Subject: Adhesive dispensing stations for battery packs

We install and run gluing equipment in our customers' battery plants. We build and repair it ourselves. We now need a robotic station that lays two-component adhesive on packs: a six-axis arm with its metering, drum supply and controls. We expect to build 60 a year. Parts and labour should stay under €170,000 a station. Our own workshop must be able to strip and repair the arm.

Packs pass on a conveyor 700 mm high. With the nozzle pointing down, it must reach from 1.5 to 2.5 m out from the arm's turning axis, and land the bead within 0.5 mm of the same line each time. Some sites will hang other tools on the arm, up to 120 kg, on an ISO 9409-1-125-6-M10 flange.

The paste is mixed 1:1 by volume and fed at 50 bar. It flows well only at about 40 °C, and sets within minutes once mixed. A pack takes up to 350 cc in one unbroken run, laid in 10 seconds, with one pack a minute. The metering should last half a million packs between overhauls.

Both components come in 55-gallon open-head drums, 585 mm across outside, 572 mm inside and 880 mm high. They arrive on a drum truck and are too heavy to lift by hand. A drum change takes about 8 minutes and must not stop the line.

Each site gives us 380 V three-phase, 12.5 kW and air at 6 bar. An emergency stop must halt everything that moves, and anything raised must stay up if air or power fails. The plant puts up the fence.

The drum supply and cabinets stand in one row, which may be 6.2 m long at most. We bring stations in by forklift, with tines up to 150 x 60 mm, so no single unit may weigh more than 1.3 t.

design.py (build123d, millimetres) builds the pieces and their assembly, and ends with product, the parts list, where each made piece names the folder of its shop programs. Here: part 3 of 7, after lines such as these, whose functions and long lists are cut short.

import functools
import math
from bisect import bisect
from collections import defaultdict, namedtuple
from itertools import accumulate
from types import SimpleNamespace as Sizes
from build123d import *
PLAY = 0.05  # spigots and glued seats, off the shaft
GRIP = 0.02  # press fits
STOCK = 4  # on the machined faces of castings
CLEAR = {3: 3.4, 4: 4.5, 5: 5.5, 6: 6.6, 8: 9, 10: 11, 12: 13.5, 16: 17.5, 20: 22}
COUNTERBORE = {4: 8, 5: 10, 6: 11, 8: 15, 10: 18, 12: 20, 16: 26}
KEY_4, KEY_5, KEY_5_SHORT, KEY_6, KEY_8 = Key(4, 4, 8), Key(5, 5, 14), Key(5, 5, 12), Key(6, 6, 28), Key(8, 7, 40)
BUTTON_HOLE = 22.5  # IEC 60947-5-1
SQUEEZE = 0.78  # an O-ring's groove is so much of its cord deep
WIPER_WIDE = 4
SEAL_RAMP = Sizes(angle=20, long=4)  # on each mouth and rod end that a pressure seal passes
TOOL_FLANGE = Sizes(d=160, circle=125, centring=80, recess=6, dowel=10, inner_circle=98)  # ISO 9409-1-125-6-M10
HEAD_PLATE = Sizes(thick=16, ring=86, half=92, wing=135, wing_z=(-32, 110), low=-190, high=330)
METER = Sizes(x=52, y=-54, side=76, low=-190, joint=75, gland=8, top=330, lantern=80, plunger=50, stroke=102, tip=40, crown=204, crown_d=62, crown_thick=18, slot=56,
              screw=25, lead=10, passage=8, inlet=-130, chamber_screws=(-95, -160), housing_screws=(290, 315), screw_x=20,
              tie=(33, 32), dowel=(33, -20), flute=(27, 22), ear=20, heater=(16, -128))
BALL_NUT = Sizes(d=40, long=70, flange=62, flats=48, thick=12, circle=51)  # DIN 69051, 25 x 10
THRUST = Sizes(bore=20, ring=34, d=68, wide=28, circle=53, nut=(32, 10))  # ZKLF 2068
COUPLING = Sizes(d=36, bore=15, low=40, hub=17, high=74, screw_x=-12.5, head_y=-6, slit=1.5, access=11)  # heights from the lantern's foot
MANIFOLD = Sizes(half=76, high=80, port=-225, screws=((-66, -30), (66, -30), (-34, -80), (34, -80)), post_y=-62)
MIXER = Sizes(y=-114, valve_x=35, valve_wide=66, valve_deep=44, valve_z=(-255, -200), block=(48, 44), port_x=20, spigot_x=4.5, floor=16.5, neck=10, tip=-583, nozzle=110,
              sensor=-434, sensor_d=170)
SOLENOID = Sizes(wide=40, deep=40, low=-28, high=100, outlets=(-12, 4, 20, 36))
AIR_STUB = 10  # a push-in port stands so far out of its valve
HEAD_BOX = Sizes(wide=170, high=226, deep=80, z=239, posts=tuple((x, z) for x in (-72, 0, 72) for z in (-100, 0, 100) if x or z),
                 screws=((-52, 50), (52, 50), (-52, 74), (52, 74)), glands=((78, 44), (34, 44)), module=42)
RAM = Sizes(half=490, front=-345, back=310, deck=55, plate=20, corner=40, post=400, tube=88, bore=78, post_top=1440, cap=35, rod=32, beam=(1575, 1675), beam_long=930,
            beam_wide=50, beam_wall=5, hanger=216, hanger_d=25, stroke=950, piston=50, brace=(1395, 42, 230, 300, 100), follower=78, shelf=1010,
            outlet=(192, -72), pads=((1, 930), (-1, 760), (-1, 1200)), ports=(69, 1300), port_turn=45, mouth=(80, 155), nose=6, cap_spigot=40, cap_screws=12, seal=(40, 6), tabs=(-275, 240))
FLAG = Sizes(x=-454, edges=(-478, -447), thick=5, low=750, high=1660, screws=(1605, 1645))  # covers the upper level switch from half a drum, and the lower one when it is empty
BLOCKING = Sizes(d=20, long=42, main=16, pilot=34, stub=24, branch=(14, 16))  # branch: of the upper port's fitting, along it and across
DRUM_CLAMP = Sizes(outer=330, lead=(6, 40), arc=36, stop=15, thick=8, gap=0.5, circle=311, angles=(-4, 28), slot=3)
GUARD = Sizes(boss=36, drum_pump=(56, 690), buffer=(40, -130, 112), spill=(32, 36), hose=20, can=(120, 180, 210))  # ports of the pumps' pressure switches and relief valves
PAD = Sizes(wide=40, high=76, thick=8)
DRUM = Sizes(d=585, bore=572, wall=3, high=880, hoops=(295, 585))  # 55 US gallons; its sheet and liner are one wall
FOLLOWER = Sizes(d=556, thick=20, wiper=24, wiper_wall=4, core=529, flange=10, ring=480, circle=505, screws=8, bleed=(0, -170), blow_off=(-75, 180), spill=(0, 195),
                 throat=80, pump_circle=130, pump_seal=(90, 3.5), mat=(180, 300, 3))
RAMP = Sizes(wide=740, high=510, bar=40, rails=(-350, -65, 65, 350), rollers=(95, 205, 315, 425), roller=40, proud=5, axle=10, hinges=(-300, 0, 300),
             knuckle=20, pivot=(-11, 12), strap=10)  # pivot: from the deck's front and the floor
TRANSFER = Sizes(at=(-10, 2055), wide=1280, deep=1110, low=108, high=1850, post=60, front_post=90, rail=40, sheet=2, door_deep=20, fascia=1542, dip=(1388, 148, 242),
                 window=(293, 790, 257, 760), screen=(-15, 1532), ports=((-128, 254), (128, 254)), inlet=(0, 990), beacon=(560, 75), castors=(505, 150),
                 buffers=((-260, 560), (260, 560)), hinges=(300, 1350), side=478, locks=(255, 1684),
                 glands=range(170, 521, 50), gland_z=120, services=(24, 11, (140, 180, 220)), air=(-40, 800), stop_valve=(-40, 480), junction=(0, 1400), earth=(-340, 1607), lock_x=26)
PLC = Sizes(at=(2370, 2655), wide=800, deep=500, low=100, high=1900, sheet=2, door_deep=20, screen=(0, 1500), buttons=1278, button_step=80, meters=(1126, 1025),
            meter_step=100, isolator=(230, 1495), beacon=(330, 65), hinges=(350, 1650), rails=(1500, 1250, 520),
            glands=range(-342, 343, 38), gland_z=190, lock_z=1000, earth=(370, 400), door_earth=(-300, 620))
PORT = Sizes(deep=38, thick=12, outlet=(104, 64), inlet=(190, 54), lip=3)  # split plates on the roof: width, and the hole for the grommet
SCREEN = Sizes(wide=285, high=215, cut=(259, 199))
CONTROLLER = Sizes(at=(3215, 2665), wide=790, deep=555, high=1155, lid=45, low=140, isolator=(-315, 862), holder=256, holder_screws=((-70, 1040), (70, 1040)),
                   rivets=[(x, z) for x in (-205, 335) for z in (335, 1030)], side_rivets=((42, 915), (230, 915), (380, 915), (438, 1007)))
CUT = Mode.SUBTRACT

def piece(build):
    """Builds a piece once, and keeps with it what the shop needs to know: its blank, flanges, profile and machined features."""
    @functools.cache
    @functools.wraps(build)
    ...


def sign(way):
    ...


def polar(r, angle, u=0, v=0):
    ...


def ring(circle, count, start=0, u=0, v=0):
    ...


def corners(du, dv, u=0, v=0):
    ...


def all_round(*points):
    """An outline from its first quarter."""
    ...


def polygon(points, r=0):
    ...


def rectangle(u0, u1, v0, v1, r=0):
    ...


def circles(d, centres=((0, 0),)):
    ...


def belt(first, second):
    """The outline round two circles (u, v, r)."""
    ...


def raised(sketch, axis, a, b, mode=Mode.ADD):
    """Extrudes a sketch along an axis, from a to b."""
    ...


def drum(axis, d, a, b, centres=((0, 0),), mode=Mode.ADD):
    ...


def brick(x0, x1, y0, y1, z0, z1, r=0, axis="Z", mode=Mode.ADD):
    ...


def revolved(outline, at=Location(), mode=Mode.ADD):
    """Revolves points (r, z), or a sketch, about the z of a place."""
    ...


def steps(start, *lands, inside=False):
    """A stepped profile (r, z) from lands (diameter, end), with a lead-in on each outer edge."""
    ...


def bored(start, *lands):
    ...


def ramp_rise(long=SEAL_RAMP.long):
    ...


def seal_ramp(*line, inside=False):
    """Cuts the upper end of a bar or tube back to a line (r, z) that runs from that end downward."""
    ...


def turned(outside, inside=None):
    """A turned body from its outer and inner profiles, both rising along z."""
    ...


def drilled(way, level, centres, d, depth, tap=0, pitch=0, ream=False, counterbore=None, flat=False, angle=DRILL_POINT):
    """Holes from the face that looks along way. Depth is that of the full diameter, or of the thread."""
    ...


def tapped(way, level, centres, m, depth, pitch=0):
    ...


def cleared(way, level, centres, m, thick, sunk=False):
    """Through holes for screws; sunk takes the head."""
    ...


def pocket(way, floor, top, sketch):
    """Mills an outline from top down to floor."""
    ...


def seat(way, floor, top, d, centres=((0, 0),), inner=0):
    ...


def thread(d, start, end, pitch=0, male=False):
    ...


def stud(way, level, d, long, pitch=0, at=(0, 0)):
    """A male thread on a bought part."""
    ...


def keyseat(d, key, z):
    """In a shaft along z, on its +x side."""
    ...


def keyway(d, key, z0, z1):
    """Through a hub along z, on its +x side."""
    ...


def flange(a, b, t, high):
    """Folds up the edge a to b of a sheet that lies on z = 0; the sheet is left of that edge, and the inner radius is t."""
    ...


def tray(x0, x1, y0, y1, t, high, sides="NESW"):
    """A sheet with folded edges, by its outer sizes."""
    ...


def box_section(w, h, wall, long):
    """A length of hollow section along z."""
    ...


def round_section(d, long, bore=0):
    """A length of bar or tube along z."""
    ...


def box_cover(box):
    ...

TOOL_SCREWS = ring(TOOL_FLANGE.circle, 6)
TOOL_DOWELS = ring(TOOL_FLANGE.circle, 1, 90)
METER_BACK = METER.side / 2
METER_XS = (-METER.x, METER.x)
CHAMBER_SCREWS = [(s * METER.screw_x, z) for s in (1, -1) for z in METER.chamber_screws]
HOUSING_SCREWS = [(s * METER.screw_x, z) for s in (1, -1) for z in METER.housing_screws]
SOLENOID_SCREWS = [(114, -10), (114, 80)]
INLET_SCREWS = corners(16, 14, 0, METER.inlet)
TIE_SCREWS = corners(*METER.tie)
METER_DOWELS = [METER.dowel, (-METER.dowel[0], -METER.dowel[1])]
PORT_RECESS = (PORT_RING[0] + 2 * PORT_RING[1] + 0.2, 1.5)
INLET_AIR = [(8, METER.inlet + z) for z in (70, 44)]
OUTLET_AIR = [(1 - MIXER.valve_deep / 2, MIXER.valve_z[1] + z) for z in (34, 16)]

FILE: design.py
NUT_SCREWS = [polar(BALL_NUT.circle / 2, side * a) for side in (1, -1) for a in (45, 90, 135)]
THRUST_SCREWS = ring(THRUST.circle, 4, 22.5)
COUPLING_MIDDLE = COUPLING.low + COUPLING.hub / 2
LANTERN_SCREWS = corners(32, 32)
SERVO_SCREWS = ring(70, 4, 45)
VALVE_SCREWS = corners(26, 16, 0, MANIFOLD.port)
MIXER_SCREWS = corners(36, 13)
MIXER_PORTS = [(-MIXER.spigot_x, 0), (MIXER.spigot_x, 0)]
MANIFOLD_LOW = METER.low - MANIFOLD.high
MIXER_LOW = MIXER.valve_z[0] - MIXER.block[1]
SENSOR_TOP = MIXER.sensor + 30


@piece
def make_head_plate():
    """Lies in the head's x and z; its z is the head's -y."""
    p = HEAD_PLATE
    side = [(p.half, p.low), (p.half, p.wing_z[0]), (p.wing, p.wing_z[0]), (p.wing, p.wing_z[1]), (p.half, p.wing_z[1]), (p.half, p.high)]
    with BuildPart() as part:
        raised(polygon(side + [(-x, z) for x, z in side[::-1]], 8), "Z", 0, p.thick)
        drum("Z", p.ring - 2 * STOCK, 0, p.thick, mode=CUT)
        drum("Z", 26, 0, p.thick, [(s * (METER.x - METER.heater[0]), METER.heater[1]) for s in (1, -1)], CUT)
        seat("+Z", -0.5, p.thick, p.ring)
        cleared("+Z", p.thick, TOOL_SCREWS, 10, p.thick, sunk=True)
        cleared("+Z", p.thick, [(x + u, z) for x in METER_XS for u, z in CHAMBER_SCREWS + HOUSING_SCREWS], 8, p.thick)
        tapped("+Z", p.thick, [(s * x, z) for s in (1, -1) for x, z in SOLENOID_SCREWS], 5, 12)
        drilled("+Z", p.thick, TOOL_DOWELS, TOOL_FLANGE.dowel + PLAY, p.thick + 1, ream=True)
    return part.part


@piece
def make_centring_ring():
    """Pressed into the head plate; its free end enters the tool flange's recess."""
    d, out = TOOL_FLANGE.centring, 1 - TOOL_FLANGE.recess
    with BuildPart() as part:
        turned(steps(out, (d - PLAY, 0), (HEAD_PLATE.ring + 2 * GRIP, HEAD_PLATE.thick)), bored(out, (d - 16, HEAD_PLATE.thick)))
    return part.part


@piece
def make_meter_chamber(side):
    """Four tie screws, which go in along its fluted corners, carry the plunger's thrust straight back to the drive housing."""
    m, floor, heater = METER, METER.tip - METER.stroke, [(-side * METER.heater[0], METER.heater[1])]
    screws = [(x - side * m.x, y - m.y) for x, y in MANIFOLD.screws if x * side > 0]
    with BuildPart() as part:
        brick(-METER_BACK, METER_BACK, -METER_BACK, METER_BACK, m.low, m.joint, 1, "Y")
        tapped("+Y", METER_BACK, CHAMBER_SCREWS, 8, 17)
        tapped("+Y", METER_BACK, heater, 12, 12, 1)
        drilled("+Y", METER_BACK, heater, 10, 61)
        drilled("+Z", m.joint, [(0, 0)], m.plunger + 0.4, m.joint - floor, ream=True)
        seat("+Z", m.joint - 20, m.joint, m.plunger + 12)
        cleared("+Z", m.joint, TIE_SCREWS, 6, m.ear)
        drilled("+Z", m.joint, METER_DOWELS, 4, 9, ream=True)
        drilled("-Z", m.low, [(0, 0)], m.passage + 4, floor - m.low + 1)
        seat("-Z", m.low + 1.9, m.low, 22)
        tapped("-Z", m.low, screws, 6, 16)
        for way in ("+X", "-X"):
            for s in (1, -1):
                pocket(way, sign(way) * m.flute[0], sign(way) * METER_BACK, rectangle(s * m.flute[1], s * (METER_BACK + 6), m.low - 6, m.joint - m.ear, 4.5))
        way = "+X" if side > 0 else "-X"
        drilled(way, side * METER_BACK, [(0, m.inlet)], m.passage, METER_BACK)
        tapped(way, side * METER_BACK, INLET_SCREWS, 5, 13)
    return part.part


@piece
def make_drive_housing():
    m, half = METER, METER.slot / 2
    with BuildPart() as part:
        brick(-METER_BACK, METER_BACK, -METER_BACK, METER_BACK, m.joint + m.gland, m.top, 1, "Y")
        pocket("-Y", m.crown_d / 2 + 1, -METER_BACK, rectangle(-half, half, m.joint - 12, m.top - 52, 9))
        tapped("-Y", -METER_BACK, [(0, HEAD_BOX.z + z) for _, z in HEAD_BOX.screws[::2]], 5, 10)
        tapped("+Y", METER_BACK, HOUSING_SCREWS, 8, 17)
        drilled("+Z", m.top, [(0, 0)], THRUST.ring + 2, 54, flat=True)
        tapped("+Z", m.top, THRUST_SCREWS, 6, 13)
        tapped("+Z", m.top, LANTERN_SCREWS, 4, 12)
        tapped("-Z", m.joint + m.gland, TIE_SCREWS, 6, 19)
        drilled("-Z", m.joint + m.gland, METER_DOWELS, 4 + PLAY, 10, ream=True)
    return part.part


@piece
def make_gland_plate():
    with BuildPart() as part:
        brick(-METER_BACK, METER_BACK, -METER_BACK, METER_BACK, 0, METER.gland, 2)
        drum("Z", METER.plunger + 1, 0, METER.gland, mode=CUT)
        cleared("+Z", METER.gland, TIE_SCREWS, 6, METER.gland)
        drilled("+Z", METER.gland, METER_DOWELS, 4 + PLAY, METER.gland + 1, ream=True)
    return part.part


@piece
def make_lantern():
    with BuildPart() as part:
        brick(-METER_BACK, METER_BACK, -METER_BACK, METER_BACK, 0, METER.lantern, 4)
        seat("+Z", METER.lantern - 10, METER.lantern, 50)
        drilled("+Z", METER.lantern, LANTERN_SCREWS, CLEAR[4], METER.lantern - 30, counterbore=(COUNTERBORE[4], 18))
        tapped("+Z", METER.lantern, SERVO_SCREWS, 5, 11)
        seat("-Z", THRUST.wide + 8, 0, THRUST.d + 1)
        seat("-Z", METER.lantern - 8, THRUST.wide + 8, COUPLING.d + 20)
        cleared("-Z", 0, LANTERN_SCREWS, 4, 34)
        drilled("-Y", -METER_BACK, [(COUPLING.screw_x, COUPLING_MIDDLE)], COUPLING.access, 20)  # for the coupling's clamp screw and its key
    return part.part


@piece
def make_plunger():
    m, under = METER, METER.crown - METER.crown_thick
    with BuildPart() as part:
        turned(steps(m.tip, (m.plunger, under), (m.crown_d, m.crown)), bored(m.tip, (0, m.tip + 24), (m.screw + 2, m.crown)))
        for s in (1, -1):
            pocket("+Z", under - 1, m.crown, rectangle(s * (m.slot / 2 - 0.05), s * (m.slot / 2 + 14), -30, 30, 6.5))
        tapped("+Z", m.crown, NUT_SCREWS, 6, 11)
    return part.part


@piece
def make_ball_nut():
    n = BALL_NUT
    with BuildPart() as part:
        drum("Z", n.flange, 0, n.thick)
        brick(-n.flats / 2, n.flats / 2, -n.flange, n.flange, 0, n.thick, mode=Mode.INTERSECT)
        drum("Z", n.d, 0, n.long)
        drum("Z", METER.screw + 0.1, 0, n.long, mode=CUT)
        drum("Z", CLEAR[6], 0, n.thick, NUT_SCREWS, CUT)
    return part.part


@piece
def make_ball_screw():
    m = METER
    with BuildPart() as part:
        drum("Z", m.screw, m.joint + 10, m.top)
        drum("Z", THRUST.bore + GRIP / 2, m.top, m.top + THRUST.wide)
        stud("+Z", m.top + THRUST.wide, THRUST.bore, THRUST.nut[1] + 1, 1)
        drum("Z", COUPLING.bore - GRIP, m.top + THRUST.wide, m.top + COUPLING.low + COUPLING.hub)
        keyseat(COUPLING.bore, KEY_5, m.top + COUPLING_MIDDLE)
    return part.part


@piece
def make_thrust_flange():
    with BuildPart() as part:
        drum("Z", THRUST.d, 0, THRUST.wide)
        drum("Z", THRUST.ring + 0.1, 0, THRUST.wide, mode=CUT)
        drum("Z", CLEAR[6], 0, THRUST.wide, THRUST_SCREWS, CUT)
    return part.part


@piece
def make_lock_nut():
    d, high = THRUST.nut
    with BuildPart() as part:
        drum("Z", d, 0, high)
        drum("Z", THRUST.bore, 0, high, mode=CUT)
        thread(THRUST.bore, (0, 0, 0), (0, 0, high), 1)
    return part.part


@piece
def make_meter_servo():
    with BuildPart() as part:
        brick(-31, 31, -31, 31, 0, 8, 4)
        drum("Z", 58, 8, 42)
        drum("Z", 50 - PLAY, -4, 0)
        brick(-30, 30, -30, 30, 42, 56, 6)
        raised(polygon(all_round((30, 22), (22, 30)), 2), "Z", 56, 162)
        brick(-10, 10, 30, 44, 90, 150, 3, "Y")
        drum("Z", 14.1, -4, 30, mode=CUT)
        drum("Z", CLEAR[5], 0, 8, SERVO_SCREWS, CUT)
        drum("Z", 10.5, 8, 162, SERVO_SCREWS, CUT)
    return part.part


@piece
def make_servo_output():
    """The gearbox's shaft with its coupling, whose lower hub is keyed, slit and clamped."""
    c, r = COUPLING, COUPLING.d / 2
    low, screw = c.low - METER.lantern, [(c.screw_x, COUPLING_MIDDLE - METER.lantern)]
    with BuildPart() as part:
        drum("Z", 14, -12, 29)
        drum("Z", c.d, low, c.high - METER.lantern)
        drum("Z", c.bore, low, low + c.hub + 1, mode=CUT)
        keyway(c.bore, KEY_5, low, low + c.hub)
        brick(-r, 0, -c.slit / 2, c.slit / 2, low, low + c.hub, mode=CUT)
        brick(-r, 0, -r, r, low + c.hub, low + c.hub + 1, mode=CUT)
        drum("Y", COUNTERBORE[5], -r, c.head_y, screw, CUT)
        drum("Y", CLEAR[5], c.head_y, 0, screw, CUT)
        tapped("-Y", c.slit / 2, screw, 5, r)
    return part.part


@piece
def make_inlet_valve(side):
    """Its seat is x = 0."""
    with BuildPart() as part:
        brick(0, side * 44, -26, 26, METER.inlet - 24, METER.inlet + 24, 3, "X")
        drum("Z", 38, METER.inlet + 20, METER.inlet + 84, [(side * 24, 8)])
        brick(side * 30, side * 68, -48, -20, METER.inlet - 9, METER.inlet + 9, 4)
        drum("Z", 26, METER.inlet + 9, METER.inlet + 36, [(side * 54, -35)])
        drum("X", 9, side * 40, side * (43 + AIR_STUB), INLET_AIR)
        drum("X", PORT_RECESS[0], 0, side * PORT_RECESS[1], [(0, METER.inlet)], CUT)
        drum("X", METER.passage, 0, side * 40, [(0, METER.inlet)], CUT)
        drum("Y", METER.passage, -39, 2, [(side * 37, METER.inlet)], CUT)
        drum("X", METER.passage, side * 35, side * 56, [(-35, METER.inlet)], CUT)
        drum("Z", 16, METER.inlet, METER.inlet + 36, [(side * 54, -35)], CUT)
        drum("X", CLEAR[5], 0, side * 24, INLET_SCREWS, CUT)
        drum("X", 10, side * 24, side * 70, INLET_SCREWS, CUT)
    return part.part


@piece
def make_solenoid_valve(side):
    v = SOLENOID
    with BuildPart() as part:
        brick(-v.wide / 2, v.wide / 2, -v.deep, 0, v.low, v.high, 3)
        drum("X", 9, 0, side * (v.wide / 2 + AIR_STUB), [(-v.deep / 2, z) for z in v.outlets])
        drum("Z", 11, v.high, v.high + AIR_STUB, [(0, -7)])
        drum("Y", CLEAR[5], -v.deep, 0, [(0, z) for _, z in SOLENOID_SCREWS], CUT)
    return part.part


@piece
def make_heater():
    with BuildPart() as part:
        raised(polygon(ring(18, 6)), "Z", 0, 8)
        drum("Z", 9.9, -60, HEAD_PLATE.thick + 4)
        stud("-Z", 0, 12, 10, 1)
    return part.part


@piece
def make_manifold():
    f, m, front = MANIFOLD, METER, METER.y - METER_BACK
    with BuildPart() as part:
        brick(-f.half, f.half, front, m.y + METER_BACK, MANIFOLD_LOW, m.low, 5)
        drilled("+Z", m.low, [(x, m.y) for x in METER_XS], m.passage, m.low - f.port + 4)
        drilled("-Z", MANIFOLD_LOW, f.screws, CLEAR[6], 40, counterbore=(COUNTERBORE[6], 12))
        cleared("+Z", m.low, f.screws, 6, 44)
        tapped("-Z", MANIFOLD_LOW, [(0, f.post_y)], 10, 21)
        drilled("-Y", front, [(x, f.port) for x in METER_XS], m.passage, METER_BACK + 4)
        tapped("-Y", front, [(s * MIXER.valve_x + x, z) for s in (1, -1) for x, z in VALVE_SCREWS], 5, 10)
        for way in ("+X", "-X"):
            tapped(way, sign(way) * f.half, [(m.y, f.port)], 14, 10, 1.5)
            drilled(way, sign(way) * f.half, [(m.y, f.port)], 5, f.half - m.x)
    return part.part


@piece
def make_outlet_valve(side):
    """Its seat is y = 0."""
    v, middle = MIXER, -MIXER.valve_deep / 2
    with BuildPart() as part:
        brick(-v.valve_wide / 2, v.valve_wide / 2, -v.valve_deep, 0, *v.valve_z, 5)
        brick(-20, 20, 4 - v.valve_deep, -2, v.valve_z[1], v.valve_z[1] + 48, 8)
        drum("X", 9, 0, side * (20 + AIR_STUB), OUTLET_AIR)
        drum("Y", PORT_RECESS[0], -PORT_RECESS[1], 0, [(side * (METER.x - v.valve_x), MANIFOLD.port)], CUT)
        drum("Z", PORT_RECESS[0], v.valve_z[0], v.valve_z[0] + PORT_RECESS[1], [(side * (v.port_x - v.valve_x), middle)], CUT)
        drum("Y", METER.passage, middle - 4, 0, [(side * (METER.x - v.valve_x), MANIFOLD.port)], CUT)
        drum("X", METER.passage, side * (v.port_x - v.valve_x - 4), side * (METER.x - v.valve_x), [(middle, MANIFOLD.port)], CUT)
        drum("Z", 6, v.valve_z[0], MANIFOLD.port, [(side * (v.port_x - v.valve_x), middle)], CUT)
        drum("Y", CLEAR[5], -v.valve_deep, 0, VALVE_SCREWS, CUT)
        drum("Y", 10, -v.valve_deep, 7 - v.valve_deep, VALVE_SCREWS, CUT)
        tapped("-Z", v.valve_z[0], [(side * (36 - v.valve_x), middle + y) for y in (13, -13)], 5, 11)
    return part.part


@piece
def make_mixing_block():
    """Each stream has its own outlet, which takes one spigot of the throw-away mixer."""
    half, high = MIXER.block
    with BuildPart() as part:
        brick(-half, half, 1 - MIXER.valve_deep / 2, MIXER.valve_deep / 2 - 1, 0, high, 4)
        drilled("+Z", high, [(s * MIXER.port_x, 0) for s in (1, -1)], 6, 18)
        cleared("-Z", 0, MIXER_SCREWS, 5, high, sunk=True)
        drilled("-Z", 0, [(0, 0)], 0, MIXER.floor - 4.5, tap=20, pitch=1.5, flat=True)
        drilled("-Z", 0, MIXER_PORTS, 6, high - 10)
        for way in ("+X", "-X"):
            tapped(way, sign(way) * half, [(0, high - 14)], 8, 10, 1)
            drilled(way, sign(way) * half, [(0, high - 14)], 5, half - MIXER.spigot_x)
    return part.part


@piece
def make_grub_screw(m, long):
    with BuildPart() as part:
        drum("Z", m, -long, 0)
        raised(polygon(ring(0.58 * m, 6)), "Z", -long / 2, 0, CUT)
    return part.part


@piece
def make_mixer():
    """A wall keeps the two streams apart down to its first element."""
    v, tip = MIXER, MIXER.tip - MIXER_LOW
    with BuildPart() as part:
        revolved([(0, v.floor), (9.1, v.floor), (9.1, v.neck), (7, v.neck), (7, tip + v.nozzle), (5, tip + v.nozzle - 6), (4, tip + 30), (3, tip), (0, tip)])
        drum("Z", 6, v.floor, v.floor + 6, MIXER_PORTS)
        revolved([(0, v.neck + 3), (6, v.neck + 3), (6, tip + v.nozzle + 4), (2, tip + v.nozzle - 6), (1.6, tip), (0, tip)], mode=CUT)
        drum("Z", 4, v.neck + 1, v.floor + 6, MIXER_PORTS, CUT)
        brick(-0.5, 0.5, -6.5, 6.5, -20, v.neck + 3)
    return part.part


@piece
def make_mixer_sleeve():
    """Backs the mixer's wall, and presses its head onto the floor of the mixing block."""
    end = MIXER.tip - MIXER_LOW + MIXER.nozzle
    with BuildPart() as part:
        revolved([(0, -0.5), (15, -0.5), (15, -24), (9, -34), (9, end), (0, end)])
        stud("+Z", -0.5, 20, MIXER.neck + 0.5, 1.5)
        drum("Z", 14.2, end, MIXER.neck, mode=CUT)
    return part.part


@piece
def make_sensor_post():
    with BuildPart() as part:
        round_section(22, MANIFOLD_LOW - SENSOR_TOP, 11)
    return part.part


@piece
def make_bead_sensor():
    r, post = MIXER.sensor_d / 2, [(0, MANIFOLD.post_y - MIXER.y)]
    with BuildPart() as part:
        revolved([(22, 0), (r - 18, 0), (r - 5, -8), (r, -22), (r, -38), (r - 4, -48), (22, -48)])
        drum("Z", CLEAR[10], -48, 0, post, CUT)
        drum("Z", COUNTERBORE[10], -48, -8, post, CUT)
    return part.part


@piece
def make_sensor_window():
    r = MIXER.sensor_d / 2
    with BuildPart() as part:
        revolved([(r - 22, -48), (r - 4, -48), (r - 8, -58), (r - 22, -62)])
    return part.part


@piece
def make_pressure_sensor(long):
    with BuildPart() as part:
        raised(polygon(ring(28, 6)), "Z", 0, 10)
        drum("Z", 24, 10, long)
        stud("-Z", 0, 14, 8, 1.5)
    return part.part


@piece
def make_head_box():
    with BuildPart() as part:
        box_cover(HEAD_BOX)
        drum("Z", CLEAR[5], 0, 2, HEAD_BOX.screws, CUT)
        drum("X", BUTTON_HOLE, HEAD_BOX.wide / 2 - 2, HEAD_BOX.wide / 2, HEAD_BOX.glands, CUT)
        drum("X", BUTTON_HOLE, -HEAD_BOX.wide / 2, 2 - HEAD_BOX.wide / 2, HEAD_BOX.glands, CUT)
    return part.part


@piece
def make_io_module():
    with BuildPart() as part:
        brick(-62, 62, 18, 92, 0, 2, 4)
        brick(-HEAD_BOX.module, HEAD_BOX.module, 18, 92, 2, 54, 3)
        drum("Z", CLEAR[5], 0, 2, HEAD_BOX.screws, CUT)
    return part.part


@piece
def make_head_lid():
    with BuildPart() as part:
        brick(-HEAD_BOX.wide / 2, HEAD_BOX.wide / 2, -HEAD_BOX.high / 2, HEAD_BOX.high / 2, 0, 2, 4)
        drum("Z", CLEAR[5], 0, 2, HEAD_BOX.posts, CUT)
    return part.part


# ================================================================ drum rams
RAM_POSTS = [(-RAM.post, 0), (RAM.post, 0)]
RAM_HANGERS = [(-RAM.hanger, 0), (RAM.hanger, 0)]
POST_LONG = RAM.post_top - RAM.deck
ROD_TOP, STUD_TOP = RAM.beam[1] - RAM.beam_wall, RAM.beam[1] + 16
STOP_TUBE_LONG = POST_LONG - RAM.cap_spigot - RAM.piston - RAM.stroke
FOLLOWER_TOP = RAM.follower + FOLLOWER.thick
FOLLOWER_SCREWS = ring(FOLLOWER.circle, FOLLOWER.screws, 22.5)
PUMP_SCREWS = ring(FOLLOWER.pump_circle, 4, 45)
SHELF_SCREWS = corners(70, 55)
SHROUD_SCREWS = corners(55, 90, 0, -60)
PAD_SCREWS = [(0, -25), (0, 25)]
CLAMP_SCREWS = [polar(DRUM_CLAMP.circle, a) for a in DRUM_CLAMP.angles]
DECK_SCREWS = [(side * x, y) for side in (1, -1) for x, y in CLAMP_SCREWS]
ROUND_ABOUT = ("+X", "+Y", "-X", "-Y")


@piece
def make_ram_deck():
    r, c = RAM, RAM.corner
    side = [(r.half - c, r.front), (r.half, r.front + c), (r.half, r.back - c), (r.half - c, r.back)]
    with BuildPart() as part:
        raised(polygon(side + [(-x, y) for x, y in side[::-1]]), "Z", 0, r.plate)
        drum("Z", 18, 0, r.plate, [(s * (r.half - 70), y) for s in (1, -1) for y in (r.front + 70, r.back - 70)], CUT)  # anchors
        tapped("+Z", r.plate, DECK_SCREWS, 8, r.plate + 3)
    return part.part


@piece
def make_drum_jaw(r, thick, slot=0):
    """The drum slides in from the front: the lower jaw centres its chime, and the upper one reaches over the chime and holds it down."""
    c, (flare, lead) = DRUM_CLAMP, DRUM_CLAMP.lead
    with BuildPart() as part:
        with BuildSketch():
            with BuildLine():
                Polyline((c.outer, 0), (c.outer, -lead), (r + flare, -lead), (r, 0))
                for radius in (r, c.outer):
                    CenterArc((0, 0), radius, 0, c.arc)
                Line(polar(r, c.arc), polar(c.outer, c.arc))
            make_face()
        extrude(amount=thick)
        if slot:
            for x, y in CLAMP_SCREWS:
                raised(belt((x - slot, y, CLEAR[8] / 2), (x + slot, y, CLEAR[8] / 2)), "Z", 0, thick, CUT)
        else:
            cleared("+Z", thick, CLAMP_SCREWS, 8, thick)
    return part.part


@piece
def make_box_tube(w, h, wall, long, holes=()):
    """Holes: (way, across, along, diameter, tapped); a plain one runs through both walls."""
    with BuildPart() as part:
        box_section(w, h, wall, long)
        for way, across, along, d, tap in holes:
            size = w if way[-1] == "X" else h
            if tap:
                tapped(way, sign(way) * size / 2, [(across, along)], d, wall + 3)
            else:
                drilled(way, sign(way) * size / 2, [(across, along)], d, size + 1)
    return part.part


@piece
def make_tube_plug(w, h, wall):
    """Its ribs are drawn as they lie in the tube."""
    with BuildPart() as part:
        brick(-w / 2, w / 2, -h / 2, h / 2, 0, 3, 2 * wall)
        brick(wall - w / 2, w / 2 - wall, wall - h / 2, h / 2 - wall, -8, 0, wall)
        brick(wall + 2 - w / 2, w / 2 - wall - 2, wall + 2 - h / 2, h / 2 - wall - 2, -8, 0, wall, mode=CUT)
    return part.part


@piece
def make_tube(d, long, bore):
    with BuildPart() as part:
        round_section(d, long, bore)
    return part.part


@piece
def make_ram_post():
    """A double-acting cylinder: one air port under the piston and one above it. Its mouth is wider than the piston's seal until past the last cross hole"""
    r, low = RAM.mouth[0] / 2, POST_LONG - RAM.mouth[1]
    with BuildPart() as part:
        round_section(RAM.tube, POST_LONG, RAM.bore)
        seal_ramp((r + 1, POST_LONG), (r, POST_LONG - 1), (r, low), (RAM.bore / 2, low - (r - RAM.bore / 2) / ramp_rise(1)), inside=True)
        tapped("+Y", RAM.tube / 2, [(0, z - RAM.deck) for z in RAM.ports], 10, 7, 1)
        for way in ROUND_ABOUT:
            cleared(way, sign(way) * RAM.tube / 2, [(0, POST_LONG - RAM.cap_screws)], 5, (RAM.tube - RAM.bore) / 2 + 1)
    return part.part


@piece
def make_rod_nose():
    """Leads the cap's seal and wiper onto the rod, and then bears the crossbeam"""
    r = RAM.rod / 2 - 0.1
    with BuildPart() as part:
        turned([(r, 0), (r, RAM.nose - SEAL_RAMP.long), (r - ramp_rise(), RAM.nose)], bored(0, (16.2, RAM.nose)))
    return part.part


@piece
def make_post_cap():
    """The air presses the rod seal against the floor of its seat."""
    r, spigot = RAM, RAM.mouth[0] - 2 * PLAY
    with BuildPart() as part:
        turned(steps(-r.cap_spigot, (spigot, 0), (r.tube + 8, r.cap)),
               bored(-r.cap_spigot, (r.seal[0], r.seal[1] - r.cap_spigot), (r.rod + 0.1, r.cap - WIPER_WIDE), (r.rod + 8, r.cap)))
        for way in ROUND_ABOUT:
            tapped(way, sign(way) * spigot / 2, [(0, -r.cap_screws)], 5, 13)
    return part.part


@piece
def make_air_fitting():
    with BuildPart() as part:
        raised(polygon(ring(16, 6)), "Z", 0, 8)
        drum("Z", 13, 8, 20)
        drum("Y", 9, 0, BLOCKING.branch[1], [(0, BLOCKING.branch[0])])
        stud("-Z", 0, 10, 4.5, 1)
        drum("Z", 6, -4.5, 20, mode=CUT)
        drum("Y", 3, 0, BLOCKING.branch[1], [(0, BLOCKING.branch[0])], CUT)
    return part.part


@piece
def make_blocking_valve():
    """Lets air out from under the piston only while the upper port has pressure."""
    b = BLOCKING
    with BuildPart() as part:
        raised(polygon(ring(16, 6)), "Z", 0, 6)
        drum("Z", b.d, 6, b.long)
        drum("Y", 13, -b.stub, 0, [(0, b.main)])
        drum("Y", 9, -b.stub, 0, [(0, b.pilot)])
        stud("-Z", 0, 10, 4.5, 1)
        drum("Z", 6, -4.5, b.main + 4, mode=CUT)
        drum("Y", 5, -b.stub, 0, [(0, b.main)], CUT)
    return part.part


@piece
def make_anchor_tab():
    with BuildPart() as part:
        raised(belt((20, 0, 20), (65, 0, 20)), "Z", 0, 10)
        brick(0, 20, -20, 20, 0, 10)
        drum("Z", CLEAR[12], 0, 10, [(65, 0)], CUT)
    return part.part


@piece
def make_level_flag():
    g = FLAG
    with BuildPart() as part:
        brick(*g.edges, g.low, g.high, 0, g.thick, 4)
        drum("Z", CLEAR[5], 0, g.thick, [(g.x, z) for z in g.screws], CUT)
    return part.part


@piece
def make_post_gusset():
    with BuildPart() as part:
        raised(polygon([(0, 0), (170, 0), (170, 12), (12, 170), (0, 170)]), "Z", 0, 8)
        raised(polygon([(30, 30), (105, 30), (30, 105)], 8), "Z", 0, 8, CUT)
    return part.part


def brace_path():
    _, d, back, half, radius = RAM.brace
    start = Vector(RAM.post, 0) + (Vector(half, back) - Vector(RAM.post, 0)).normalized() * (RAM.tube / 2)
    return [start, Vector(half, back), Vector(-half, back), Vector(-start.X, start.Y)], radius


@piece
def make_ram_brace():
    points, radius = brace_path()
    with BuildPart() as part:
        with BuildLine() as path:
            FilletPolyline(*points, radius=radius)
        with BuildSketch(Plane(points[0], z_dir=points[1] - points[0])):
            Circle(RAM.brace[1] / 2)
            Circle(RAM.brace[1] / 2 - 3, mode=CUT)
        sweep(path=path.line)
    return part.part


@piece
def make_post_pad():
    with BuildPart() as part:
        brick(-PAD.wide / 2, PAD.wide / 2, -PAD.high / 2, PAD.high / 2, 0, PAD.thick, 3)
        tapped("+Z", PAD.thick, PAD_SCREWS, 5, PAD.thick + 2)
    return part.part


@piece
def make_post_box(wide, high, deep, stubs=()):
    with BuildPart() as part:
        brick(-wide / 2, wide / 2, -high / 2, high / 2, 0, deep, 4, "Y")
        if stubs:
            drum("X", 14, 0, wide / 2 + AIR_STUB, [(y, deep / 2) for y in stubs])
        drilled("+Z", deep, PAD_SCREWS, CLEAR[5], deep + 1, counterbore=(COUNTERBORE[5], deep - 13))
    return part.part


@piece
def make_crossbeam():
    r, high = RAM, RAM.beam[1] - RAM.beam[0]
    places = lambda points: [(0, r.beam_long / 2 + x) for x, _ in points]
    with BuildPart() as part:
        box_section(r.beam_wide, high, r.beam_wall, r.beam_long)
        cleared("+Y", high / 2, places(RAM_POSTS + RAM_HANGERS), 16, r.beam_wall + 1)
        drilled("-Y", -high / 2, places(RAM_POSTS), r.rod + 1, r.beam_wall + 2)
        drilled("-Y", -high / 2, places(RAM_HANGERS), r.hanger_d + 1, r.beam_wall + 2)
        tapped("+X", r.beam_wide / 2, [(z - sum(r.beam) / 2, r.beam_long / 2 + FLAG.x) for z in FLAG.screws], 5, r.beam_wall + 2)
    return part.part


@piece
def make_follower():
    f = FOLLOWER
    with BuildPart() as part:
        drum("Z", f.d, 0, f.thick)
        drum("Z", f.throat, 0, f.thick, mode=CUT)
        tapped("+Z", f.thick, FOLLOWER_SCREWS, 8, 14)
        tapped("+Z", f.thick, PUMP_SCREWS, 8, 14)
        tapped("+Z", f.thick, [f.bleed, f.blow_off, f.spill], 16, f.thick + 3, 1.5)
        cleared("+Z", f.thick, RAM_HANGERS, 10, f.thick)
    return part.part


@piece
def make_follower_ring(d, thick):
    with BuildPart() as part:
        drum("Z", d, 0, thick)
        drum("Z", FOLLOWER.ring, 0, thick, mode=CUT)
        drum("Z", CLEAR[8], 0, thick, FOLLOWER_SCREWS, CUT)
    return part.part


@piece
def make_wiper():
    """Stretched onto its core; a slit on the inner side vents it."""
    f, r = FOLLOWER, FOLLOWER.wiper / 2
    with BuildSketch() as hose:
        with Locations((f.core / 2 + r, r)):
            Circle(r)
            Circle(r - f.wiper_wall, mode=CUT)
            Rectangle(r, 0.2, align=(Align.MAX, Align.CENTER), mode=CUT)
    with BuildPart() as part:
        revolved(hose.sketch)
    return part.part


@piece
def make_follower_fitting(d, tube, passage=0):
    """Takes a tube or hose; without a passage it is a poppet valve, flush with the follower's underside."""
    with BuildPart() as part:
        raised(polygon(ring(28, 6)), "Z", 0, 24)
        drum("Z", d, 24, 48)
        stud("-Z", 0, 16, FOLLOWER.thick - 1, 1.5)
        drum("Z", tube, 32, 48, mode=CUT)
        if passage:
            drum("Z", passage, -FOLLOWER.thick, 32, mode=CUT)
    return part.part


@piece
def make_relief_valve():
    along, out = GUARD.spill
    with BuildPart() as part:
        raised(polygon(ring(40, 6)), "Z", 0, 12)
        drum("Z", 34, 12, 70)
        drum("Z", 20, 70, 92)
        drum("Y", GUARD.hose + 6, 0, out, [(0, along)])
        stud("-Z", 0, 20, 10, 1.5)
        drum("Z", 10, -10, 16, mode=CUT)
        drum("Y", GUARD.hose, out - 14, out, [(0, along)], CUT)
    return part.part


def guard_ports(relief, switch, face, at):
    """Two bosses on a pump's delivery side, opposite each other."""
    drum(relief, GUARD.boss, -face, face, [at])
    for way, m in ((relief, 20), (switch, 14)):
        tapped(way, sign(way) * face, [at], m, 12, 1.5)
    drum(relief, 10, -face, face, [at], CUT)


@piece
def make_bleed_valve():
    with BuildPart() as part:
        drum("Z", 24, 0, 70)
        brick(-5, 5, -60, 0, 56, 62)
        stud("-Z", 0, 16, 14, 1.5)
        drum("Z", 8, -14, 50, mode=CUT)
    return part.part


@piece
def make_pump_shelf():
    with BuildPart() as part:
        raised(polygon([(-245, -28), (-90, -80), (90, -80), (245, -28), (245, 28), (90, 80), (-90, 80), (-245, 28)], 16), "Z", 0, 12)
        drum("Z", RAM.hanger_d + 0.5, 0, 12, RAM_HANGERS, CUT)
        drum("Z", CLEAR[10], 0, 12, SHELF_SCREWS, CUT)
        drum("Z", 124, 0, 12, mode=CUT)
    return part.part


@piece
def make_pump_lower(side):
    low, top, (x, y), (ring_bore, cord) = FOLLOWER_TOP, RAM.shelf, RAM.outlet, FOLLOWER.pump_seal
    outlet = Plane((0, 0, 690), z_dir=(side * x, y, 0))
    with BuildPart() as part:
        revolved([(0, low), (80, low), (80, low + 18), (52, low + 18), (52, low + 330), (58, low + 340), (58, low + 420), (44, low + 430), (44, 760), (56, 770), (56, top + 12), (0, top + 12)])
        extrude(outlet * circles(46), amount=math.hypot(x, y))
        drum("Z", 54, 660, 760, [(side * x, y)])
        guard_ports("+Y", "-Y", GUARD.drum_pump[0], (0, GUARD.drum_pump[1]))
        drum("Z", 70, low, 720, mode=CUT)
        extrude(outlet * circles(25), amount=math.hypot(x, y), mode=CUT)
        drum("Z", 40, 672, 760, [(side * x, y)], CUT)
        drum("Z", CLEAR[8], low, low + 18, PUMP_SCREWS, CUT)
        raised(circles(ring_bore + 2 * cord + 0.2).cut(circles(ring_bore - 3)), "Z", low, low + SQUEEZE * cord, CUT)
    return part.part


@piece
def make_pump_drive():
    low = RAM.shelf + 12
    with BuildPart() as part:
        brick(-90, 90, -200, 76, low, low + 250, 20)
        brick(-90, 90, -250, -110, low - 70, low + 160, 14)
        tapped("-Z", low, SHELF_SCREWS, 10, 22)
        tapped("+Z", low + 250, SHROUD_SCREWS, 6, 14)
    return part.part


@piece
def make_pump_shroud():
    top = RAM.shelf + 330
    seam, crown = top - 150, [(92, -284), (98, -150), (138, -70), (118, 50), (60, 108)]

    def plan(inset):
        w, front, back = 150 - inset, inset - 292, 118 - inset
        return polygon([(w - 50, front), (w, front + 70), (w, back - 40), (w - 40, back), (40 - w, back), (-w, back - 40), (-w, front + 70), (50 - w, front)], 22)

    def hood(wall):
        with BuildPart(mode=Mode.PRIVATE) as body:
            for z, inset in [(955 - wall, 0), (seam, -4), (top - 56, 2), (top - 26 - wall, 30)]:
                with BuildSketch(Plane.XY.offset(z)):
                    add(plan(inset + wall))
            loft(ruled=True)
        return body.part

    with BuildPart() as part:
        add(hood(0))
        raised(plan(-10).cut(plan(-2)), "Z", seam - 2, seam + 2, CUT)
        extrude(Plane.XY.offset(top - 60) * polygon(crown + [(-x, y) for x, y in crown[::-1]]), amount=60, taper=20)
        extrude(Plane.XZ.offset(280) * rectangle(-82, 82, 957, 1178), amount=34, taper=30)
        drum("Z", 84, top, top + 6)
        add(hood(4), mode=CUT)
        raised(belt((-205, 940, 20), (-205, 978, 20)), "X", -200, 200, CUT)
        raised(polygon([(-170, 940), (-120, RAM.shelf + 26), (200, RAM.shelf + 26), (200, 940)], 20), "X", -200, 200, CUT)
        drum("Z", 40, RAM.shelf + 262, top - 20, SHROUD_SCREWS)
        drilled("+Z", top, SHROUD_SCREWS, CLEAR[6], 70, counterbore=(COUNTERBORE[6], 10))
    return part.part


@piece
def make_drum():
    r, skin, outside = DRUM.bore / 2, DRUM.bore / 2 + DRUM.wall, []
    for z in DRUM.hoops:
        outside += [(skin, z - 16), (r + 9, z - 4), (r + 9, z + 4), (skin, z + 16)]
    inside = [(out - DRUM.wall, z) for out, z in outside[::-1]]
    with BuildPart() as part:
        revolved([(0, 8), (r - 3, 8), (r - 3, 0), (DRUM.d / 2, 0), (DRUM.d / 2, 12), (skin, 14), *outside, (skin, DRUM.high - 8), (r + 5, DRUM.high - 6), (r + 5, DRUM.high),
                  (r, DRUM.high), *inside, (r, 10), (0, 10)])
    return part.part


@piece
def make_hinge_leaf(d, half, moving):
    """A weld-on hinge along z; its leaves lie on y = d / 2 + 1, the fixed one toward -x."""
    way, pin = (1 if moving else -1), d / 2
    with BuildPart() as part:
        brick(way * (d / 2 + 0.5), way * 1.5 * d, 0, d / 2 + 1, -half, half)
        for low, high in [(0.1 - half / 2, half / 2 - 0.1)] if moving else [(-half, -half / 2), (half / 2, half)]:
            drum("Z", d, low, high)
            brick(0, way * d, 0, d / 2 - 1, low, high)
        drum("Z", pin + 0.1 * moving, -half, half, mode=CUT if moving else Mode.ADD)
    return part.part

@piece
def make_ramp_hinge(moving):
    """Along x. The fixed lugs reach back to the skid, and the moving strap up to the ramp."""
    d, r = RAMP.knuckle, RAMP.knuckle / 2
    with BuildPart() as part:
        if moving:
            drum("X", d, 0.1 - d, d - 0.1)
            brick(0.1 - d, d - 0.1, -RAMP.strap / 2, RAMP.strap / 2, 0, RAM.deck - RAMP.pivot[1] + RAMP.bar - 8)
            drum("X", r + 0.1, -d, d, mode=CUT)
        else:
            for s in (1, -1):
                drum("X", d, s * d, s * 1.6 * d)
                brick(s * d, s * 1.6 * d, 0, -RAMP.pivot[0], -r / 2, 1.6 * r)
            drum("X", r, -d, d)
    return part.part


@piece
def make_cap_nut():
    """M16, DIN 1587."""
    with BuildPart() as part:
        raised(polygon(ring(27.7, 6)), "Z", 0, 12.8)
        with BuildSketch(Plane.XZ):
            with BuildLine():
                dome = RadiusArc((11.4, 20.6), (0, 32), -11.4)
                Polyline(dome @ 1, (0, 12.8), (11.4, 12.8), dome @ 0)
            make_face()
        revolve(axis=Axis.Z)
        drum("Z", 16, 0, 19.2, mode=CUT)
    return part.part


@piece
def make_stud(m, long):
    with BuildPart() as part:
        drum("Z", m, -long, 0)
    return part.part


@piece
def make_roller():
    long = RAMP.rails[1] - RAMP.rails[0] - RAMP.bar - 1
    with BuildPart() as part:
        revolved([(RAMP.axle / 2 + 0.05, 0), (12, 0), (RAMP.roller / 2, 4), (RAMP.roller / 2, long - 4), (12, long), (RAMP.axle / 2 + 0.05, long)])
    return part.part


# ================================================================ cabinets; front sheets lie in the cabinet's x and z, with their folds to +z
def screen_cut(u, v):
    brick(u - SCREEN.cut[0] / 2, u + SCREEN.cut[0] / 2, v - SCREEN.cut[1] / 2, v + SCREEN.cut[1] / 2, 0, 2, mode=CUT)


T_INNER = TRANSFER.wide / 2 - TRANSFER.post
T_HIGH = TRANSFER.high - TRANSFER.sheet - TRANSFER.low
T_SIDE_RAIL = TRANSFER.deep - TRANSFER.front_post - TRANSFER.post
T_PANEL_SCREWS = [(x, z) for x in (60, TRANSFER.side - 60) for z in (TRANSFER.rail / 2, T_HIGH - TRANSFER.rail / 2)]
T_CROSS_SCREWS = (60, T_INNER, 2 * T_INNER - 60)
T_ROOF_PAIRS = tuple(T_INNER + x + half for x in (-500, 0, 500) for half in (-22, 22))
T_ROOF_SCREWS = [(x - T_INNER, y) for x in T_ROOF_PAIRS for y in (TRANSFER.door_deep + 2 + TRANSFER.rail / 2, TRANSFER.deep - TRANSFER.sheet - TRANSFER.rail / 2)]
T_BUTTONS = {"isolator": (-256, 1607), "stop": (196, 1607), "green": (-195, 1531), "red": (159, 1531)}
BUFFER_SCREWS = corners(90, 90)
PORT_SCREWS = corners(42, 26)
INLET_HOSES = [(-32, 0), (32, 0)]
INLET_PLATE_SCREWS = corners(80, 22)
SERVICE_HOLES = tuple(polar(TRANSFER.services[0], a) for a in TRANSFER.services[2])


@piece
def make_transfer_floor():
    t, front, back = TRANSFER, TRANSFER.door_deep + 4, TRANSFER.deep - 6
    side = [(T_INNER - 1, front), (T_INNER - 1, t.front_post + 1), (t.wide / 2 - 24, t.front_post + 1), (t.wide / 2 - 24, t.deep - t.post - 1), (T_INNER - 1, t.deep - t.post - 1), (T_INNER - 1, back)]
    with BuildPart() as part:
        raised(polygon(side + [(-x, y) for x, y in side[::-1]]), "Z", 0, 6)
        tapped("+Z", 6, [(u + x, v + y) for u, v in t.buffers for x, y in BUFFER_SCREWS], 10, 9)
        tapped("+Z", 6, [(s * t.castors[0], y) for s in (1, -1) for y in (t.castors[1], t.deep - t.castors[1])], 12, 10)
    return part.part


@piece
def make_foot_plate():
    with BuildPart() as part:
        brick(-27, 27, -27, 27, 0, 12, 4)
        tapped("+Z", 12, [(0, 0)], 16, 16)
    return part.part


@piece
def make_roof():
    t = TRANSFER
    shifted = lambda at, points: [(at[0] + x, at[1] + y) for x, y in points]
    with BuildPart() as part:
        brick(-t.wide / 2, t.wide / 2, 0, t.deep, 0, t.sheet, 10)
        drum("Z", CLEAR[5], 0, t.sheet, T_ROOF_SCREWS, CUT)
        drum("Z", PORT.outlet[1] + 2 * PORT.lip + 1, 0, t.sheet, t.ports, CUT)  # a hose passes with its nuts, cuff and plug
        raised(belt(*[(*at, PORT.inlet[1] / 2 + PORT.lip + 3) for at in shifted(t.inlet, INLET_HOSES)]), "Z", 0, t.sheet, CUT)
        drum("Z", CLEAR[5], 0, t.sheet, [p for at in t.ports for p in shifted(at, PORT_SCREWS)] + shifted(t.inlet, INLET_PLATE_SCREWS), CUT)
        drum("Z", BUTTON_HOLE, 0, t.sheet, [(t.beacon[0] - 20, t.beacon[1] + 25)], CUT)
    return part.part


@piece
def make_port_plate(wide, d, hoses, screws):
    """One of two halves that close round the hoses' grommets."""
    with BuildPart() as part:
        brick(-wide / 2, wide / 2, -PORT.deep, PORT.deep, 0, PORT.thick, 10)
        brick(-wide, wide, -PORT.deep, 0, 0, PORT.thick, mode=CUT)
        drum("Z", d, 0, PORT.thick, hoses, CUT)
        tapped("+Z", PORT.thick, [(x, y) for x, y in screws if y > 0], 5, PORT.thick + 2)
    return part.part


@piece
def make_hose_grommet(d, hose, services=()):
    """Slit, so that it opens round a made-up hose; both mouths are flared."""
    r, lip, top = hose / 2, d / 2 + PORT.lip, PORT.thick
    with BuildPart() as part:
        revolved([(r + 2, -2), (lip, -2), (lip, 0), (d / 2, 0), (d / 2, top), (lip, top), (lip - 1, top + 3), (r + 3, top + 3), (r, top - 3), (r, 2)])
        brick(0, lip, -0.25, 0.25, -2, top + 3, mode=CUT)
        if services:
            drum("Z", TRANSFER.services[1], -2, top + 3, services, CUT)
    return part.part


@piece
def make_catch_can():
    d, high, _ = GUARD.can
    with BuildPart() as part:
        drum("Z", d, 0, high)
        drum("Z", d - 4, 2, high, mode=CUT)
    return part.part


@piece
def make_fascia():
    t, (low, narrow, wide) = TRANSFER, TRANSFER.dip
    top = t.high - t.sheet
    with BuildPart() as part:
        tray(-T_INNER, T_INNER, t.fascia, top, t.sheet, t.door_deep, "NEW")
        raised(polygon([(-wide, t.fascia), (-narrow, low), (narrow, low), (wide, t.fascia)]), "Z", 0, t.sheet)
        screen_cut(-t.screen[0], t.screen[1])
        drum("Z", BUTTON_HOLE, 0, t.sheet, [(-x, z) for x, z in T_BUTTONS.values()], CUT)
    return part.part


@piece
def make_transfer_door(side):
    """Side is 1 for the right door. Seen from inside, so that it lies toward -x."""
    t, (low, narrow, wide), s = TRANSFER, TRANSFER.dip, TRANSFER.sheet
    u, v, w, h = t.window
    edge, bottom, top = T_INNER - 4, t.low + 4, t.fascia - 3
    outline = [(1.5 + 2 * s, bottom + 2 * s), (edge - 2 * s, bottom + 2 * s), (edge - 2 * s, top), (wide + 2, top), (narrow + 2, low - 3), (1.5 + 2 * s, low - 3)]
    flipped = [(-side * x, z) for x, z in outline]
    with BuildPart() as part:
        raised(polygon(flipped), "Z", 0, s)
        for a, b in ((5, 0), (0, 1), (1, 2)):
            flange(*[flipped[k] for k in ((a, b) if side < 0 else (b, a))], s, t.door_deep)
        brick(-side * (u - w / 2), -side * (u + w / 2), v - h / 2, v + h / 2, 0, s, 25, mode=CUT)
        with BuildSketch() as vents:
            with Locations(*[(-side * (52 + 44 * k + 22 * (row % 2)), 142 + 15 * row) for row in range(3) for k in range(12 - row % 2)]):
                SlotOverall(24, 7)
        raised(vents.sketch, "Z", 0, s, CUT)
        if side > 0:
            drum("Z", BUTTON_HOLE, 0, s, [(-42, 940)], CUT)
    return part.part


@piece
def make_window():
    _, _, w, h = TRANSFER.window
    with BuildPart() as part:
        brick(-w / 2 - 20, w / 2 + 20, -h / 2 - 20, h / 2 + 20, 0, 4, 25)
    return part.part


@piece
def make_side_panel(locks):
    t = TRANSFER
    vee = [(-11, 12), (-5, 12), (0, -2), (5, 12), (11, 12), (3, -12), (-3, -12)]
    with BuildPart() as part:
        brick(0, t.side, 0, T_HIGH, 0, t.sheet)
        louvres = [Pos(t.side / 2, 1178 - t.low) * at * polygon(vee) for at in GridLocations(51, 58, 5, 9)]
        raised(Sketch(louvres), "Z", 0, t.sheet, CUT)
        drum("Z", CLEAR[5], 0, t.sheet, T_PANEL_SCREWS, CUT)
        if locks:
            drum("Z", BUTTON_HOLE, 0, t.sheet, [(44, z - t.low) for z in t.locks], CUT)
    return part.part


@piece
def make_back_panel():
    t = TRANSFER
    with BuildPart() as part:
        brick(1 - T_INNER, T_INNER - 1, 0, T_HIGH, 0, t.sheet)
        drum("Z", CLEAR[5], 0, t.sheet, [(x - T_INNER, z) for x in T_CROSS_SCREWS for z in (t.rail / 2, T_HIGH - t.rail / 2)], CUT)
        drum("Z", BUTTON_HOLE, 0, t.sheet, [(x, t.gland_z) for x in t.glands], CUT)
    return part.part


@piece
def make_buffer_pump():
    with BuildPart() as part:
        brick(-110, 110, -110, 110, 0, 20, 10)
        brick(-70, 70, -70, 70, 20, 130, 8)
        drum("Z", 110, 130, 520)
        brick(-70, 70, -70, 70, 520, 560, 8)
        drum("Z", 16, 130, 900, corners(56, 56))
        drum("Z", 50, 560, 900)
        brick(-70, 70, -70, 70, 900, 950, 8)
        brick(-55, 55, -55, 55, 950, 1250, 14)
        drum("Y", 44, -130, 130, [(0, 80)])
        drum("Z", 54, 52, 150, [(0, -130), (0, 130)])
        guard_ports("+X", "-X", GUARD.buffer[0], GUARD.buffer[1:])
        drum("Z", 40, 90, 150, [(0, -130), (0, 130)], CUT)
        drum("Z", CLEAR[10], 0, 20, BUFFER_SCREWS, CUT)
    return part.part


@piece
def make_levelling_foot():
    top = TRANSFER.low - 12
    with BuildPart() as part:
        revolved([(0, 0), (40, 0), (40, 8), (16, 22), (12, 22), (12, 32), (0, 32)])
        stud("+Z", 32, 16, top - 12)
    return part.part


@piece
def make_castor():
    top = TRANSFER.low + TRANSFER.rail
    with BuildPart() as part:
        drum("X", 80, -16, 16, [(22, 42)])
        raised(polygon([(-28, 100), (10, 34), (34, 34), (34, 100)]), "X", 17, 20)
        raised(polygon([(-28, 100), (10, 34), (34, 34), (34, 100)]), "X", -20, -17)
        drum("X", 12, -20, 20, [(22, 42)])
        brick(-20, 20, -28, 34, 94, 100)
        drum("Z", 36, 100, top)
        stud("+Z", top, 12, 12)
    return part.part


@piece
def make_snap_in(wide, high, cut, deep, proud):
    """A panel instrument: bezel on z = 0, case behind, and a springy barb on each side."""
    w, h = cut[0] / 2 - 0.2, cut[1] / 2 - 0.2
    with BuildPart() as part:
        brick(-wide / 2, wide / 2, -high / 2, high / 2, 0, proud, 3)
        brick(-w, w, -h, h, -deep, 0)
        for s in (1, -1):
            brick(s * (w - 3), s * (w - 1.2), -8, 8, -22, -0.5, mode=CUT)
            raised(polygon([(s * w, -2.05), (s * (w + 0.7), -2.05), (s * w, -8)]), "Y", -6, 6)
        if wide > 100:
            brick(24 - wide / 2, wide / 2 - 24, 34 - high / 2, high / 2 - 34, proud - 2, proud, mode=CUT)
    return part.part


@piece
def make_block(wide, high, thick, r=0):
    with BuildPart() as part:
        brick(-wide / 2, wide / 2, -high / 2, high / 2, 0, thick, r)
    return part.part


@piece
def make_switch_base(square):
    with BuildPart() as part:
        raised(rectangle(-32, 32, -32, 32, 6) if square else circles(66), "Z", 0, 14)
        stud("-Z", 0, BUTTON_HOLE - 0.5, 40, 1.5)
    return part.part


@piece
def make_switch_knob(square):
    with BuildPart() as part:
        revolved([(0, 14), (26, 14), (24, 26), (0, 26)] if square else [(0, 14), (12, 14), (12, 28), (20, 30), (20, 38), (12, 44), (0, 45)])
        if square:
            brick(-7, 7, -25, 25, 26, 42, 4)
    return part.part


@piece
def make_door_handle():
    with BuildPart() as part:
        brick(-15, 15, -76, 76, 0, 8, 10)
        brick(-8, 8, -68, 40, 8, 18, 6)
        stud("-Z", 0, BUTTON_HOLE - 0.5, 16, 1.5)
    return part.part


@piece
def make_beacon_foot():
    with BuildPart() as part:
        revolved([(0, 0), (32, 0), (32, 8), (18, 22), (18, 55), (10, 60), (10, 110), (24, 125), (24, 150), (0, 150)])
        stud("-Z", 0, BUTTON_HOLE - 0.5, 14, 1.5)
    return part.part


@piece
def make_beacon_tier():
    with BuildPart() as part:
        revolved([(0, 0), (23, 0), (24, 2), (24, 46), (23, 48), (0, 48)])
    return part.part


@piece
def make_earth_stud():
    with BuildPart() as part:
        drum("Z", 22, 0, 3)
        raised(polygon(ring(11.5, 6)), "Z", 3, 9)
        drum("Z", 6, 9, 16)
    return part.part


P_BODY = PLC.deep - PLC.door_deep - 2
P_FLOOR_SCREWS = [(s * (PLC.wide / 2 - 70), y) for s in (1, -1) for y in (45, PLC.deep - 25)]
P_POSTS = [(x, z) for x in (-320, 320) for z in (300, 1000, 1750)]
P_RAIL_SCREWS = [(x, z) for x in (-280, 280) for z in PLC.rails]
P_DRIVES = [(x, 850) for x in (40, 130)]
P_LAMPS = [((k - 2) * PLC.button_step, PLC.buttons) for k in range(4)]
P_STOP = (2 * PLC.button_step, PLC.buttons)
P_METERS = [((k - 2) * PLC.meter_step, z) for z in PLC.meters for k in range(5)]


@piece
def make_plc_body():
    """Its back is z = 0."""
    p = PLC
    with BuildPart() as part:
        tray(-p.wide / 2, p.wide / 2, p.low, p.high - p.sheet, p.sheet, P_BODY, "EW")
        drum("X", BUTTON_HOLE, p.wide / 2 - p.sheet, p.wide / 2, [(p.isolator[1], p.deep - p.isolator[0])], CUT)
        drum("Z", CLEAR[5], 0, p.sheet, P_POSTS, CUT)
        drum("Z", BUTTON_HOLE, 0, p.sheet, [(x, p.gland_z) for x in p.glands], CUT)
    return part.part


@piece
def make_plc_roof():
    with BuildPart() as part:
        brick(-PLC.wide / 2, PLC.wide / 2, PLC.deep - P_BODY, PLC.deep, 0, PLC.sheet, 4)
        drum("Z", BUTTON_HOLE, 0, PLC.sheet, [PLC.beacon], CUT)
    return part.part


@piece
def make_plc_floor():
    with BuildPart() as part:
        brick(PLC.sheet - PLC.wide / 2, PLC.wide / 2 - PLC.sheet, PLC.deep - P_BODY, PLC.deep - PLC.sheet, 0, 3, 3)
        drum("Z", CLEAR[6], 0, 3, P_FLOOR_SCREWS, CUT)
    return part.part


@piece
def make_plc_door():
    p = PLC
    with BuildPart() as part:
        tray(-p.wide / 2, p.wide / 2, p.low + 2, p.high, p.sheet, p.door_deep)
        screen_cut(*p.screen)
        drum("Z", BUTTON_HOLE, 0, p.sheet, [(-x, z) for x, z in P_LAMPS + [P_STOP]], CUT)
        with BuildSketch() as meters:
            with Locations(*P_METERS):
                Rectangle(45, 45)  # 1/16 DIN, IEC 61554
        raised(meters.sketch, "Z", 0, p.sheet, CUT)
    return part.part


@piece
def make_mounting_plate():
    with BuildPart() as part:
        brick(-350, 350, 260, 1790, 0, 3, 5)
        drum("Z", CLEAR[5], 0, 3, P_POSTS, CUT)
        tapped("+Z", 3, P_RAIL_SCREWS + [(x, z + s * 92) for x, z in P_DRIVES for s in (1, -1)], 5, 5)
    return part.part


@piece
def make_din_rail():
    """TH 35-7.5, IEC 60715."""
    half = [(12.5, 1), (12.5, 7.5), (17.5, 7.5), (17.5, 6.5), (13.5, 6.5), (13.5, 0)]
    with BuildPart() as part:
        raised(polygon(half + [(-y, z) for y, z in half[::-1]]), "X", -300, 300)
        drum("Z", CLEAR[5], 0, 1, [(-280, 0), (280, 0)], CUT)
    return part.part


@piece
def make_rail_device(wide, high, deep):
    with BuildPart() as part:
        brick(-wide / 2, wide / 2, -high / 2, high / 2, 4, deep * 0.7)
        brick(-wide / 2, wide / 2, -high / 4, high / 4, deep * 0.7, deep)
        brick(-wide / 2, wide / 2, -17.6, 17.6, 6.4, 7.5, mode=CUT)
        brick(-wide / 2, wide / 2, -17, 17, 4, 6.4, mode=CUT)
    return part.part


@piece
def make_servo_drive():
    with BuildPart() as part:
        brick(-30, 30, -100, 100, 0, 4)
        brick(-30, 30, -82, 82, 4, 170, 4, "Y")
        drum("Z", CLEAR[5], 0, 4, [(0, -92), (0, 92)], CUT)
    return part.part


# x, z, wide, high, proud: plate, handle and hinges
CONTROLLER_FITTINGS = [(-95, 808, 190, 64, 8), (-215, 640, 30, 145, 20), *[(381, z, 22, 56, 14) for z in (297, 682, 1057)]]


@piece
def make_controller_case():
    c, half = CONTROLLER, CONTROLLER.wide / 2
    with BuildPart() as part:
        brick(-half, half, 0, c.deep, c.low, c.high - c.lid, 6)
        brick(20 - half, half - 20, 20, c.deep - 20, c.low, c.high - c.lid, mode=CUT)
        brick(140 - half, 144 - half, 0, 4, c.low, c.high, mode=CUT)
        brick(144 - half, half - 12, 0, 6, c.low, 253, mode=CUT)
        for y in (26, 456):
            brick(half - 3, half, y, y + 4, c.low, c.high, mode=CUT)
        for k in range(6):
            brick(half - 20, half, 55 + 61 * k, 80 + 61 * k, 935, 1047, mode=CUT)
        drum("Y", 12, 0, 22, [(min(x, half - 22), z) for x, z, *_ in CONTROLLER_FITTINGS], CUT)
        drum("Y", 9, 0, 3, c.rivets, CUT)
        drum("X", 9, half - 3, half, c.side_rivets, CUT)
        tapped("-Y", 0, [c.isolator], BUTTON_HOLE - 0.5, 20, 1.5)
        tapped("-Y", 0, [(c.holder + x, z) for x, z in c.holder_screws], 6, 14)
    return part.part
